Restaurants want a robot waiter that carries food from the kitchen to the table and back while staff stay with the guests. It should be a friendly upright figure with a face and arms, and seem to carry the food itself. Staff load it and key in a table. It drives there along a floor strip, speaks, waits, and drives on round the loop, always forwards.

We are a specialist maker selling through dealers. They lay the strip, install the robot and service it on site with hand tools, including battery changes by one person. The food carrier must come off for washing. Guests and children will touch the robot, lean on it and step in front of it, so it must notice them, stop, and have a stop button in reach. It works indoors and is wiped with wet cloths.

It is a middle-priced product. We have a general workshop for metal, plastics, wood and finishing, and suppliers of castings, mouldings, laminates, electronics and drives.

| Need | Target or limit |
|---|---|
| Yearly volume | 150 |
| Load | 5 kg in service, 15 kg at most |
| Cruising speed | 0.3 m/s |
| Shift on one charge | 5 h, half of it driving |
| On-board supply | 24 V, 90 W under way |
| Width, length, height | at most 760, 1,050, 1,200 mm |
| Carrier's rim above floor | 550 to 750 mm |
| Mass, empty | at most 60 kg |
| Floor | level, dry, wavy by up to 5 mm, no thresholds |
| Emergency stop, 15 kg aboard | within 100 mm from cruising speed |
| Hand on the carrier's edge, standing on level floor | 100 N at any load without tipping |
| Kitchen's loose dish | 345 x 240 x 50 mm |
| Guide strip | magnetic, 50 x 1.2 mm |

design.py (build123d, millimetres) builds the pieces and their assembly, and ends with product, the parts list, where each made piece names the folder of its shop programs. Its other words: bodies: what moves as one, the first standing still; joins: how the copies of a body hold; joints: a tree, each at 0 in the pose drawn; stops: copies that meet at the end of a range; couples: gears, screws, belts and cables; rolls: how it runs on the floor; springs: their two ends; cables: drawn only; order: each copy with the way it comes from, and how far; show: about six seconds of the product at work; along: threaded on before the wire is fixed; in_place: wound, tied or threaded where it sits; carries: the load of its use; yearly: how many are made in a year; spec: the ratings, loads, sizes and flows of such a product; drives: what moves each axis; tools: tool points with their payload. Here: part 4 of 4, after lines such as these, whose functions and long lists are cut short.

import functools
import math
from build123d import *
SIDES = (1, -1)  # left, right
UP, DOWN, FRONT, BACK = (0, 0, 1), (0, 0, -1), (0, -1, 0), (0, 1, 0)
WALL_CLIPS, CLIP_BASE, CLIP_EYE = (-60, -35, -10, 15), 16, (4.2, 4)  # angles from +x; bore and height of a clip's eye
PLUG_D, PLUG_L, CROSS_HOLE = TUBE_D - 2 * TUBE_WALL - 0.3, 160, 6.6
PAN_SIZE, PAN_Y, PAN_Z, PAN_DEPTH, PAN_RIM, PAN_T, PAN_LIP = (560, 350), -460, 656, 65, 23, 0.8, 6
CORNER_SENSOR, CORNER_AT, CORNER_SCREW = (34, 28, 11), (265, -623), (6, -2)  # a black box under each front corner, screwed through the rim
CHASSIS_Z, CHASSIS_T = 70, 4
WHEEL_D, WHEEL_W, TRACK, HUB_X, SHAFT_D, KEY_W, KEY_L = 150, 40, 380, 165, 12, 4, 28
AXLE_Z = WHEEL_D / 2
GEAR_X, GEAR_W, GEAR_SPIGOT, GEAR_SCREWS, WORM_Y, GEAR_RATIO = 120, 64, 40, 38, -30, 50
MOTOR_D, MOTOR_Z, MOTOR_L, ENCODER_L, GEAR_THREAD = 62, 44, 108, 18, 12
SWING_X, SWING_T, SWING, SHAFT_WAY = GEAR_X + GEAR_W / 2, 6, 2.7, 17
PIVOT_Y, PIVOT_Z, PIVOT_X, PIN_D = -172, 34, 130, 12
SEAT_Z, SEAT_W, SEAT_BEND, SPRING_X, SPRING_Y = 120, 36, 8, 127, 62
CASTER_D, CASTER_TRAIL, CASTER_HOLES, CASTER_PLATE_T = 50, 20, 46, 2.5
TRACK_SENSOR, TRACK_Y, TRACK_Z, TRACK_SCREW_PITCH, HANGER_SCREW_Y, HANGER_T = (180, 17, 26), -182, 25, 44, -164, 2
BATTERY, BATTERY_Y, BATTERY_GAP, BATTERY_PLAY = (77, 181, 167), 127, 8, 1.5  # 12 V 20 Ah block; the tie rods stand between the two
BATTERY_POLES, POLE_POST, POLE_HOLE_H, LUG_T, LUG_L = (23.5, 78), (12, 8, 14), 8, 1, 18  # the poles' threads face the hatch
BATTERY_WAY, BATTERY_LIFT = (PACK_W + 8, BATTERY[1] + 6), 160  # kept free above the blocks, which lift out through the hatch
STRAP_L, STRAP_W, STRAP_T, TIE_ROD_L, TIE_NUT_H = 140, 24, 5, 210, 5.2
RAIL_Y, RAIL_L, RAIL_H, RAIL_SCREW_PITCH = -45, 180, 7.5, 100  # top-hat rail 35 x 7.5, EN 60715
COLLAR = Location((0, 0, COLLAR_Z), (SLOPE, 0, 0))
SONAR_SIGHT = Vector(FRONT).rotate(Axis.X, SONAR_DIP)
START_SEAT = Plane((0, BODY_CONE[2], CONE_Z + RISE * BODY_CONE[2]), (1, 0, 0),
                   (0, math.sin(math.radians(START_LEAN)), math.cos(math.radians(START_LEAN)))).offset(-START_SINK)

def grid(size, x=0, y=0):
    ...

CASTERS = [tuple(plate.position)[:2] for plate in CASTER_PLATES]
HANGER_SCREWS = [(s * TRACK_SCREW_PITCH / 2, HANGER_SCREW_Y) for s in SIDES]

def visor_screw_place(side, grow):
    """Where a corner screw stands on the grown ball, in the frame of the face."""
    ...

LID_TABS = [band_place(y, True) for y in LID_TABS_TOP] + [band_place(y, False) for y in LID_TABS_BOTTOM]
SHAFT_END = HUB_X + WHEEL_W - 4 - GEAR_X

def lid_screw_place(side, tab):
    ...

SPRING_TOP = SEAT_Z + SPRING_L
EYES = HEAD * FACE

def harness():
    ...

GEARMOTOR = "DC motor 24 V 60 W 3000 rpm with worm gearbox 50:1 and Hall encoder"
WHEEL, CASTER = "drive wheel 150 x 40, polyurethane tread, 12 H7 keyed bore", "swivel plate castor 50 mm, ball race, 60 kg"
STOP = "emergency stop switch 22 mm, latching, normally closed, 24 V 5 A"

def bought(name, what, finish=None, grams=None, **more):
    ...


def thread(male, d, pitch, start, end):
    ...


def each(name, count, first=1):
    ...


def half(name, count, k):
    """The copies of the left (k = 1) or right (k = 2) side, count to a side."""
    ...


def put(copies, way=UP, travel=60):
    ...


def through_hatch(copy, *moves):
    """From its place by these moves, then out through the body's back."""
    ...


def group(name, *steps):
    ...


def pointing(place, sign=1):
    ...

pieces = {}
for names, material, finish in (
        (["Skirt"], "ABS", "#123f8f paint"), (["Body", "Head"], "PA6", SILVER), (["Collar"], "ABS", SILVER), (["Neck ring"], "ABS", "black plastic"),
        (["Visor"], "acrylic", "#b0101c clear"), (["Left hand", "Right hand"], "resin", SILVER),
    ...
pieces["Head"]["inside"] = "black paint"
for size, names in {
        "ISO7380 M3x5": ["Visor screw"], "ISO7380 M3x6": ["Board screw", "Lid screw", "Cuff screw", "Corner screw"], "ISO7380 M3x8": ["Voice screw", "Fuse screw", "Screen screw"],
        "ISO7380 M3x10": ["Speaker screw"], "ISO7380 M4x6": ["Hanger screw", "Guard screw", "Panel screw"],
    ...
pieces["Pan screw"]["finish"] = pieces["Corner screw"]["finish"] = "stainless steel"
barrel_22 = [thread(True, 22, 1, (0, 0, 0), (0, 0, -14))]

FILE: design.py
for piece in (
        bought("Gear case", GEARMOTOR, "aluminium", 560, threads=[thread(False, 5, 0.8, (s * GEAR_W / 2, y, z), (s * (GEAR_W / 2 - GEAR_THREAD), y, z))
                                                                  for s in SIDES for y, z in grid((GEAR_SCREWS, GEAR_SCREWS))]),
        bought("Output shaft", GEARMOTOR, "steel", 160, threads=[thread(False, 5, 0.8, (0, 0, SHAFT_END), (0, 0, SHAFT_END - 12))]),
        bought("Worm wheel", GEARMOTOR, "bronze", 150), bought("Armature", GEARMOTOR, "copper", 480), bought("Motor can", GEARMOTOR, "black paint", 640),
        bought("Encoder", GEARMOTOR, "black plastic", 20), bought("Lip seal", GEARMOTOR, "black rubber", 4),
        bought("Output bearing outer ring", GEARMOTOR, "steel", 21), bought("Output bearing inner ring", GEARMOTOR, "steel", 9),
        bought("Motor bearing outer ring", GEARMOTOR, "steel", 8), bought("Motor bearing inner ring", GEARMOTOR, "steel", 4),
        bought("Wheel hub", WHEEL, "aluminium", 370), bought("Tyre", WHEEL, "dark grey rubber", 240, material="TPU"),
        bought("Key", "parallel key DIN 6885 A 4 x 4 x 28", "steel", 3),
        bought("Caster plate", CASTER, "zinc steel", 95), bought("Caster fork", CASTER, "zinc steel", 85), bought("Caster wheel", CASTER, "dark red plastic", 45),
        bought("Buffer", "rubber buffer sleeve 18 x 8 x 22", "black rubber", 6, material="rubber NR"),
        bought("Battery", "sealed lead-acid battery 12 V 20 Ah, 181 x 77 x 167, with upright M5 terminals and carrying strap", "black plastic", 5700,
               threads=[thread(False, 5, 0.8, *((s * BATTERY_POLES[0], BATTERY_POLES[1] + k * POLE_POST[1] / 2, BATTERY[2] + POLE_HOLE_H) for k in SIDES)) for s in SIDES]),
        bought("Ring lug", "crimp ring terminal M5, 2.5 mm2", "tin", 1, material="copper"),
        bought("Wing nut", "self-locking wing nut M6 with nylon insert", "zinc steel", 6, threads=[thread(False, 6, 1, (0, 0, 0), (0, 0, 7.8))]),
        bought("Rod sleeve", "PVC sleeving 8 x 6", "black plastic", 5, material="PVC"),
        bought("Hatch screw", "knurled thumb screw DIN 464 M4 x 6", "chrome", 8, threads=[thread(True, 4, 0.7, (0, 0, 0), (0, 0, -6))]),
        bought("Pack fuse", "covered fuse holder with blade fuse 32 V 20 A", "black plastic", 25), bought("Cable tie", "nylon cable tie 4.8 x 200", "black plastic", 1, material="PA6"),
        bought("Track sensor", "magnetic guide sensor, 16 points at 10 mm, analogue output, 12 V 1 W", "blue plastic", 150,
               threads=[thread(False, 4, 0.7, (x, 0, TRACK_SENSOR[2] / 2), (x, -9, TRACK_SENSOR[2] / 2)) for x, _ in HANGER_SCREWS]),
        bought("Tag reader", "RFID reader 125 kHz, 5 V 0.3 W", "grey plastic", 90), bought("Sonar", "ultrasonic range sensor 40 kHz, angled heads, 60 degree beam, 5 V 0.1 W", "black plastic", 15),
        bought("Corner sensor", "infrared time-of-flight range sensor, 3 x 60 degree field in 24 zones, 1 m, serial output, IP67, 5 V 0.5 W", "black plastic", 12,
               threads=[thread(False, 3, 0.5, *((s * CORNER_SCREW[0], CORNER_SCREW[1], z) for z in (0, -7))) for s in SIDES]),
        bought("Bumper strip", "switching edge on a rubber channel, 10 N, with 8.2 kilohm end resistor, 24 V 10 mA", "black rubber", 45, material="rubber EPDM"),
        bought("Lead plug", "round cable plug M5, 4 poles, IP67, 1 A", "black plastic", 2, threads=[thread(True, 5, 0.5, (0, 0, 0), (0, 0, -4))]),
        bought("Lead socket", "round cable socket M5, 4 poles, IP67, 1 A", "black plastic", 2, threads=[thread(False, 5, 0.5, (0, 0, 0), (0, 0, -4.5))]),
        bought("Plug clip", "self-adhesive nylon cable clip 6.5 mm", "black plastic", 1, material="PA6"),
        bought("Neck plug", "wire-to-wire plug and socket JST SM, 5 poles, 3 A", "black plastic", 3),
        bought("Cable clip", "self-adhesive nylon cable clip 4 mm", "white plastic", 1, material="PA6"),
        bought("Waist seal", "self-adhesive foam tape 9 x 7", "dark grey rubber", 8, material="foam"),
        bought("Socket cap", "rubber dust cap for a 20 mm socket", "black rubber", 3, material="rubber EPDM"),
        bought("Charge diode", "DIN Schottky blocking diode module 45 V 15 A", "grey plastic", 60),
        bought("Charge fuse", "DIN fuse holder with fuse 10 x 38, 10 A", "white plastic", 60),
        bought("Cable bush", "nylon snap bush 30 / 24", "black plastic", 2, material="PA6"), bought("Neck bush", "nylon snap bush 16 / 12", "black plastic", 1, material="PA6"),
        bought("Arm bush", "nylon push-in cable bush 10 / 8", "black plastic", 1, material="PA6"),
        bought("Twelve volt converter", "DC-DC converter 24 V to 12 V 2 A", "aluminium", 110), bought("Five volt converter", "DC-DC converter 24 V to 5 V 2 A", "aluminium", 110),
        bought("DIN rail", "top-hat rail 35 x 7.5", "zinc steel", 50), bought("End stop", "DIN rail end clip with clamping screw", "grey plastic", 8),
        bought("Fuse holder", "DIN fuse holder with fuse 10 x 38, 3 A", "white plastic", 60),
        bought("Breaker", "DIN circuit breaker DC 16 A", "white plastic", 100), bought("Drive relay", "DIN power relay, coil 12 V, two contacts 24 V 30 A", "grey plastic", 90),
        bought("Terminal block", "DIN distribution terminal block, two poles, 40 A", "blue plastic", 80),
        bought("Voice module", "voice playback module 12 V 3 W", "black plastic", 25), bought("Speaker", "loudspeaker 53 mm, 8 ohm 3 W", "blackened steel", 60),
        bought("Touch screen", "serial touch screen 4.3 inch, 5 V 1.5 W", "black plastic", 160),
        bought("Stop button", STOP, "chrome", 45, threads=barrel_22), bought("Stop cap", STOP, "#d01818 plastic", 8),
        bought("Start button", "push button switch 12 mm, 24 V 1 A", "#d01818 plastic", 8, threads=[thread(True, 12, 1, (0, 0, 0), (0, 0, -14))]),
        bought("Main switch", "rotary main switch 22 mm, 24 V 20 A", "black plastic", 40, threads=barrel_22),
        bought("Charge socket", "panel socket 22 mm, 4 poles, 24 V 10 A", "chrome", 25, threads=barrel_22),
        bought("Panel nut", "panel nut M22 x 1", "chrome", 6, threads=[thread(False, 22, 1, (0, 0, 0), (0, 0, 4))]),
        bought("Button nut", "panel nut M12 x 1", "chrome", 2, threads=[thread(False, 12, 1, (0, 0, 0), (0, 0, 3))]),
        bought("Pan", "catering pan 560 x 350 x 65", "stainless steel", 1700, material="stainless steel 304"),
        bought("Inner pan", "catering pan 345 x 240 x 50", "stainless steel", 560, material="stainless steel 304", prop=True),
        bought("Warning label", "washable self-adhesive polyester label 160 x 12, black on yellow: do not lean on the pan", "#f2c200 plastic", 1),
        bought("Edge trim", "switching edge on a rubber channel, 10 N, a tail at each end, IP67, 24 V 10 mA", "black rubber", 45, material="rubber EPDM")):
    pieces |= piece

bodies, joints, stops, couples, springs, drives, joins, drive_steps, arm_steps = {"frame": ["Chassis-1"]}, [], [], [], [], [], [], [], []

for k, s, name in ((1, 1, "left"), (2, -1, "right")):
    Name, out, inward = name.capitalize(), (s, 0, 0), (-s, 0, 0)
    fixed = [f"Gear case-{k}", f"Motor can-{k}", f"Encoder-{k}", *half("Lip seal", 2, k), *half("Output bearing outer ring", 2, k), *half("Motor bearing outer ring", 3, k)]
    output = [f"Output shaft-{k}", f"Worm wheel-{k}", *half("Output bearing inner ring", 2, k)]
    rotor = [f"Armature-{k}", *half("Motor bearing inner ring", 3, k)]
    bodies[f"{name} swing"] = [f"{Name} swing arm-1", f"Pivot boss-{k}", *half("Bush", 2, k), *half("Gearbox screw", 4, k), *fixed]
    bodies[f"{name} wheel"] = [*output, f"Key-{k}", f"Wheel hub-{k}", f"Tyre-{k}", f"Wheel washer-{k}", f"Wheel screw-{k}"]
    bodies[f"{name} rotor"] = rotor
    joints += [
        {"name": f"{name} suspension", "type": "hinge", "on": "frame", "moves": f"{name} swing", "at": [s * PIVOT_X, PIVOT_Y, PIVOT_Z], "axis": [1, 0, 0],
         "range": [-SWING, SWING]},
        {"name": f"{name} wheel", "type": "hinge", "on": f"{name} swing", "moves": f"{name} wheel", "at": [s * TRACK / 2, 0, AXLE_Z], "axis": [1, 0, 0]},
        {"name": f"{name} rotor", "type": "hinge", "on": f"{name} swing", "moves": f"{name} rotor", "at": [s * GEAR_X, WORM_Y, AXLE_Z], "axis": [0, 0, 1]}]
    stops += [{"joint": f"{name} suspension", "at": -SWING, "between": [f"{Name} swing arm-1", f"Buffer-{k}"]},
              {"joint": f"{name} suspension", "at": SWING, "between": [f"{Name} swing arm-1", f"Buffer-{k + 2}"]}]
    couples += [{"follows": f"{name} rotor", "drive": f"{name} wheel", "ratio": GEAR_RATIO, "between": [f"Armature-{k}", f"Worm wheel-{k}"], "unit": True}]
    # 1.9 N/mm x 22 mm, levered 234 to 172, and the drive's own weight press the wheel down with 86 N.
    # The pivot lies 34 above the floor and 172 ahead, so a newton of drive or braking changes that by 0.2 N.
    springs += [{"copy": f"Spring-{k}", "from": [f"{name} swing", [s * SPRING_X, SPRING_Y, SEAT_Z]], "to": ["frame", [s * SPRING_X, SPRING_Y, SPRING_TOP]]}]
    # 0.19 N m x 50 x 60 percent; twice that at the driver's current limit; 60 rpm
    drives += [{"joint": f"{name} wheel", "by": [f"Motor can-{k}", f"Armature-{k}"], "rated": 5.7, "peak": 11, "speed": 360, "brake": False}]
    joins += [[f"Pivot boss-{k}", f"{Name} swing arm-1", "weld"], *([bush, f"Pivot boss-{k}", "press"] for bush in half("Bush", 2, k)),
              [f"Buffer-{k}", f"Guide rod-{k}", "press"], [f"Buffer-{k + 2}", f"Guide rod-{k}", "press"],
              *([upright, other, "weld"] for upright in half("Upright", 2, k) for other in (f"Mast foot-{k}", f"Side rail-{k}")),
              [f"Side rail-{k}", "Shoulder beam-1", "weld"], [f"Shoulder plate-{k}", "Shoulder beam-1", "weld"],
              [f"{Name} arm tube-1", f"Arm flange-{k}", "weld"], [f"Dowel-{k}", f"Arm flange-{k}", "press"], [f"Hand plug-{k}", f"{Name} arm tube-1", "glue"],
              *([clinch, f"{Name} arm lid-1", "press"] for clinch in half("Lid nut", len(LID_TABS), k)),
              *([clinch, f"Cuff-{k}", "press"] for clinch in half("Cuff nut", 4, k)),
              # the aluminium covers are TIG welded, and dressed before paint
              [f"Stub plate-{k}", f"Shoulder stub-{k}", "weld"], [f"Stub ring-{k}", f"Shoulder stub-{k}", "weld"],
              [f"Shoulder stub-{k}", f"{Name} arm lid-1", "weld"], [f"Arm plate-{k}", f"{Name} arm band-1", "weld"], [f"Wrist-{k}", f"Cuff-{k}", "weld"]]
    drive_steps += [
        group(f"{name} drive", put(f"{Name} swing arm-1"), put(f"Pivot boss-{k}", inward), put(f"Bush-{2 * k - 1}", (-1, 0, 0), 25), put(f"Bush-{2 * k}", (1, 0, 0), 25),
              put(f"Clevis-{k}", UP, 50), put(f"Pivot pin-{k}", inward, 80), put(f"E-clip-{k}", UP, 30),
              put(fixed + output + rotor, inward, 130), put(half("Gearbox screw", 4, k), out, 60), put(f"Key-{k}", UP, 12),
              put([f"Wheel hub-{k}", f"Tyre-{k}"], out), put(f"Wheel washer-{k}", out, 20), put(f"Wheel screw-{k}", out, 25)),
        put(f"@{name} drive", out, 170), put(half("Clevis screw", 4, k), DOWN, 70)]
    arm_steps += [
        group(f"{name} lid", put(f"{Name} arm lid-1"), put(f"Shoulder stub-{k}", inward, 20), put(f"Stub ring-{k}", inward, 90), put(f"Stub plate-{k}", inward, 20),
              *(put(clinch, pointing(lid_screw_place(s, tab), -1), 15) for clinch, tab in zip(half("Lid nut", len(LID_TABS), k), LID_TABS)), put(f"Plug clip-{k}", out, 20)),
        group(f"{name} cover", put(f"{Name} arm band-1"), put(f"Arm plate-{k}", out, 20)),
        group(f"{name} wrist", put(f"Cuff-{k}"), put(f"Wrist-{k}", FRONT, 20), put(f"Arm bush-{k}", BACK, 40),
              *({"put": each("Cuff nut", 2, 4 * k - 2 - side), "path": [[-5 * side, 0, 0], [0, 25, 0]]} for side in SIDES)),
        group(f"{name} arm", put(f"Arm flange-{k}"), put(f"{Name} arm tube-1", out, 30), put(f"Hand plug-{k}", FRONT, PLUG_L + 10),
              put(f"Dowel-{k}", inward, 20), put(f"Arm bush-{k + 2}", out, 20), put(f"@{name} lid", inward, 120)),
        put(f"@{name} arm", out, 70), put(half("Shoulder bolt", 4, k), out, 140),
        # the mast's lead comes out through the shoulder and takes the arm's, over whose far end wrist and hand then slide
        {"put": [f"Lead socket-{k}"], "in_place": "threaded"}, put(f"Lead plug-{k}", FRONT, 30), put(f"@{name} cover", out, 90),
        *(put(screw_copy, pointing(lid_screw_place(s, tab)), 15) for screw_copy, tab in zip(half("Lid screw", len(LID_TABS), k), LID_TABS)),
        put(f"@{name} wrist", FRONT, 250), put(each("Cuff screw", 2, 4 * k - 3), (1, 0, 0), 15), put(each("Cuff screw", 2, 4 * k - 1), (-1, 0, 0), 15),
        put(f"{Name} hand-1", FRONT, 170), put(f"Hand screw-{k}", DOWN, 55)]
for k, (x, y) in enumerate(CASTERS, 1):
    bodies |= {f"caster {k} fork": [f"Caster fork-{k}"], f"caster {k} wheel": [f"Caster wheel-{k}"]}
    joints += [{"name": f"caster {k} swivel", "type": "hinge", "on": "frame", "moves": f"caster {k} fork", "at": [x, y, CHASSIS_Z - 8], "axis": [0, 0, 1]},
               {"name": f"caster {k} wheel", "type": "hinge", "on": f"caster {k} fork", "moves": f"caster {k} wheel", "at": [x, y + CASTER_TRAIL, CASTER_D / 2], "axis": [1, 0, 0]}]
DIN_DEVICES = ["Terminal block-1", "Drive relay-1", "Breaker-1", "Charge fuse-1", "Charge diode-1", "Fuse holder-1"]
joins += [
    ["Neck post-1", "Shoulder beam-1", "weld"], ["Neck plate-1", "Neck post-1", "weld"],
    *([pad, host, "glue"] for pad, host in zip(each("Battery pad", 4), each("Battery strap", 2) + 2 * ["Battery tray-1"])),
    ["Bumper strip-1", "Chassis-1", "glue"], ["Sonar-1", "Body-1", "glue"], ["Edge trim-1", "Pan-1", "glue"], ["Warning label-1", "Pan-1", "glue"], ["Inner pan-1", "Pan-1", "rests"],
    *([stop, "DIN rail-1", "clamp"] for stop in each("End stop", 2)), *([tie, f"Upright-{k}", "tie"] for tie, k in zip(each("Cable tie", 4), (1, 1, 3, 3))),
    ["Waist seal-1", "Skirt-1", "glue"], ["Socket cap-1", "Charge socket-1", "press"],
    *([clip, host, "glue"] for clip, host in zip(each("Plug clip", 4), ["Left arm lid-1", "Right arm lid-1", "Pan-1", "Pan-1"])),
    *([clip, plug, "clamp"] for clip, plug in zip(each("Plug clip", 4), each("Lead plug", 4))),
    *([clip, host, "glue"] for clip, host in zip(each("Cable clip", 10), 4 * ["Top deck-1"] + 4 * ["Body-1"] + 2 * ["Chassis-1"]))]
for name, hosts in {
        "Chassis nut": 38 * ["Chassis-1"], "Stay nut": each("Skirt stay", 6), "Deck nut": 4 * ["Middle deck-1"] + 2 * ["Top deck-1"], "Voice nut": 2 * ["Middle deck-1"],
        "Fuse nut": 2 * ["Middle deck-1"], "Collar nut": 8 * ["Neck plate-1"], "Screen nut": 4 * ["Control panel-1"], "Bracket nut": 6 * ["Head bracket-1"],
        "Standoff": 8 * ["Middle deck-1"] + 6 * ["Top deck-1"] + 8 * ["Eye plate-1"],
        "Cable bush": ["Chassis-1"] + 3 * ["Middle deck-1"] + 5 * ["Top deck-1"], "Neck bush": ["Head bracket-1"],
        "Arm bush": each("Cuff", 2) + each("Arm flange", 2) + each("Shoulder plate", 2),
        "Insert": 8 * ["Body-1"], "Visor insert": 2 * ["Head-1"]}.items():
    joins += [[copy, host, "press"] for copy, host in zip(each(name, len(hosts)), hosts)]
NECK, SIGHT = pointing(COLLAR), pointing(EYES)

product = {
    "name": "Restaurant waiter robot",
    "yearly": 150,
    "pieces": pieces,
    "bodies": bodies,
    "joins": joins,
    "joints": joints,
    "stops": stops,
    "couples": couples,
    "springs": springs,
    "drives": drives,
    # 5 kg in service, 15 kg at most. About the front casters the robot's weight gives 119 N m and the ballast 22, against 43 from the
    # sprung wheels and 31 from the full load. That leaves 67 N m, or 150 N on the rear casters; an emergency stop takes 29 of the 67.
    "tools": [{"on": "Pan-1", "at": [0, PAN_Y, PAN_Z - PAN_DEPTH + PAN_T], "payload_kg": 15}],
    "carries": [{"on": ["Pan-1"], "newtons": 150}],
    "rolls": {"along": list(FRONT), "wheels": [["left wheel", "Tyre-1"], ["right wheel", "Tyre-2"], *([f"caster {k} wheel", f"Caster wheel-{k}"] for k in (1, 2, 3, 4))]},
    "cables": harness(),
    "order": [
        put("Chassis-1"), put(each("Chassis nut", 32), UP, 10), put(each("Chassis nut", 6, 33), DOWN, 10), put("Cable bush-1", UP, 20),
        put("Bumper strip-1", FRONT, 200), put(each("Cable clip", 2, 9), UP, 20),
        *(put([f"Caster {part}-{k}" for part in ("plate", "fork", "wheel")], DOWN, 30) for k in (1, 2, 3, 4)),
        *({"put": each("Caster screw", 2, 4 * k - 2 - s), "path": [[0, 0, -20], [10 * s, 0, 0], [0, 0, -50]]} for k in (1, 2, 3, 4) for s in SIDES),
        group("track sensor", put("Sensor hanger-1"), put("Track sensor-1", FRONT, 20), put(each("Sensor screw", 2), BACK, 20)),
        put("@track sensor", DOWN, 30), put(each("Hanger screw", 2), DOWN, 50), put("Tag reader-1", DOWN, 30), put(each("Reader screw", 2), DOWN, 40),
        *drive_steps,
        put(each("Rod nut", 2, 3), BACK, 40), put(each("Buffer", 2), BACK, 40), put(each("Guide rod", 2), UP, 70), put(each("Rod nut", 2), DOWN, 20),
        put(each("Buffer", 2, 3), UP, 90), put(each("Spring", 2), UP, 100), put(each("Spring cap", 2), UP, 60), put(each("Rod nut", 2, 5), UP, 20),
        put(each("Splash guard", 2), UP, 100), put(each("Guard screw", 4)),
        put(each("Sill", 2), DOWN, 80), put(each("Sill screw", 8), DOWN, 80),
        put("Ballast-1", DOWN, 60), put(each("Ballast screw", 4), UP, 30),
        put("Battery tray-1", UP, 30), put(each("Tray screw", 4), UP, 30), put(each("Battery pad", 2, 3), UP, 50),
        put(each("Tie rod", 2), UP, 30), put(each("Tie rod nut", 2), DOWN, 20), put(each("Rod sleeve", 2), UP, TIE_ROD_L),
        group("stays", put(each("Skirt stay", 6)), put(each("Stay nut", 6), DOWN, 150)), put("@stays"), put(each("Stay screw", 12), UP, 150),
        put(each("Long pillar", 4)), put(each("Pillar screw", 4), DOWN, 30), put(each("Pillar stud", 4), UP, 30),
        group("power deck", put("Middle deck-1"), put(each("Standoff", 8) + each("Deck nut", 4) + each("Voice nut", 2) + each("Fuse nut", 2), DOWN, 15), put(each("Cable bush", 3, 2), UP, 15),
              put(["Twelve volt converter-1", "Five volt converter-1", "Voice module-1", "Pack fuse-1"], UP, 30),
              put(each("Converter screw", 4) + each("Voice screw", 2) + each("Fuse screw", 2), UP, 30),
              put(each("Driver board", 2), UP, 30), put(each("Board screw", 8), UP, 30)),
        put("@power deck"), put(each("Short pillar", 4), UP, 40),
        group("control deck", put("Top deck-1"), put(each("Standoff", 6, 9) + each("Deck nut", 2, 5), DOWN, 15), put(each("Cable bush", 5, 5), UP, 15), put(each("Cable clip", 4), DOWN, 15),
              put("DIN rail-1", UP, 20), put(each("Rail screw", 2), UP, 20), *(put(device, (-1, 0, 0), RAIL_L + 10) for device in ("End stop-1", *DIN_DEVICES, "End stop-2")),
              put("Main board-1", UP, 30), put(each("Board screw", 6, 9), UP, 30)),
        put("@control deck"), put("Skirt-1", UP, 560), put(each("Skirt screw", 6), UP, 30), {"put": ["Waist seal-1"], "in_place": "wound"},
        group("mast", put("Shoulder beam-1"), put("Shoulder plate-1", (1, 0, 0), 20), put("Shoulder plate-2", (-1, 0, 0), 20), put(each("Side rail", 2), DOWN, 20),
              put(each("Upright", 4), DOWN, 20), put(each("Mast foot", 2), DOWN, 20), put("Neck post-1", UP, 20), put("Neck plate-1", UP, 20),
              put(each("Collar nut", 8), pointing(COLLAR, -1), 15), put("Arm bush-5", (-1, 0, 0), 20), put("Arm bush-6", (1, 0, 0), 20)),
        put("@mast", UP, 90), put(each("Mast screw", 4), UP, 40),
        group("body", put("Body-1"), put(each("Insert", 8), BACK, 15), put("Sonar-1", -SONAR_SIGHT, 30), put(["Stop button-1", "Stop cap-1"], BACK), put("Panel nut-1", FRONT, 50),
              put("Start button-1", pointing(START_SEAT.location), 35), put("Button nut-1", pointing(START_SEAT.location, -1), 30),
              *(put(clip, tuple(Vector(-1, 0).rotate(Axis.Z, a)), 20) for clip, a in zip(each("Cable clip", 4, 5), WALL_CLIPS))),
        put("@body", UP, 680),
        *arm_steps,
        group("bracket", put("Head bracket-1"), put(each("Bracket nut", 2, 5), pointing(EYES, -1), 20),
              *({"put": [copy], "path": [[10 * v for v in NECK], [100, 0, 0]]} for copy in (*each("Bracket nut", 4), "Neck bush-1"))),
        group("eyes", put("Eye plate-1"), put(each("Standoff", 8, 15), pointing(EYES, -1), 15), put(each("Eye board", 2), SIGHT, 20), put(each("Board screw", 8, 15), SIGHT, 20)),
        group("head", put("Head-1"), *(put(f"Visor insert-{k}", pointing(EYES * visor_screw_place(s, 0)), 15) for k, s in enumerate(SIDES, 1)),
              {"put": ["@bracket"], "path": [[76 * v for v in NECK], [260 * v for v in SIGHT]]},
              put("Neck ring-1", pointing(COLLAR, -1), 20), put("Collar-1", pointing(COLLAR, -1), 20), put(each("Head screw", 4), pointing(COLLAR, -1), 30),
              put("@eyes", SIGHT, 130), put(each("Eye plate screw", 2), SIGHT, 130), put("Visor-1", SIGHT, 110),
              *(put(f"Visor screw-{k}", pointing(EYES * visor_screw_place(s, 0)), 15) for k, s in enumerate(SIDES, 1))),
        {"put": ["Neck plug-1"], "in_place": "threaded"}, put("@head", NECK, 30), put(each("Collar screw", 8), NECK, 300), {"put": each("Cable tie", 4), "in_place": "tied"},
        group("panel", put("Control panel-1"), put(each("Screen nut", 4), FRONT, 10), put("Touch screen-1", BACK, 30), put(each("Screen screw", 4), BACK, 15),
              put(["Main switch-1", "Charge socket-1"], BACK, 45), put(each("Panel nut", 2, 2), FRONT, 40), put("Socket cap-1", BACK, 15)),
        group("hatch", put("Service hatch-1"), put("Speaker-1", FRONT, 30), put(each("Speaker screw", 4), BACK, 15), put(each("Speaker nut", 4), FRONT, 30)),
        # The batteries go in, and are changed, through the hatch with the robot on the floor: each by its carrying strap, straight up and straight back,
        # with 60 mm for the hand between the block and the top deck or the opening's upper edge.
        *(through_hatch(copy, [0, 0, BATTERY_LIFT]) for copy in each("Battery", 2)),
        *(step for k in (1, 2) for step in (group(f"strap {k}", put(f"Battery strap-{k}"), put(f"Battery pad-{k}", DOWN, 20)),
                                            through_hatch(f"@strap {k}", [0, 0, 40]), through_hatch(f"Wing nut-{k}", [0, 0, 40]))),
        put(each("Ring lug", 4), BACK, 50), put(each("Pole screw", 4), BACK, 50),
        put("@panel", BACK, 40), put(each("Panel screw", 4), BACK, 15), put("@hatch", BACK, 50), put(each("Hatch screw", 4), BACK, 15),
        group("pan", put("Pan-1"), put(each("Plug clip", 2, 3), DOWN, 30), put(each("Lead plug", 2, 3), BACK, 30), put("Edge trim-1", FRONT, 120),
              put(each("Corner sensor", 2), DOWN, 30), put(each("Corner screw", 2), UP, 15), put("Warning label-1", UP, 20)),
        put("@pan", FRONT, 260), put(each("Pan screw", 2), (-1, 0, 0), 75), put(each("Pan screw", 2, 3), (1, 0, 0), 75),
        {"put": each("Lead socket", 2, 3), "in_place": "threaded"}, put("Inner pan-1", UP, 80)],
    "show": [{"light": True, "seconds": 0.6}, {"move": {"roll": 500}, "seconds": 2.6}, {"light": True, "seconds": 1.2}, {"move": {"roll": 800}, "seconds": 1.8}],
    "spec": {"grams": 50000, "volts": 24, "watts": 90, "run_hours": 5, "size": [690, 945, 1072]},
}
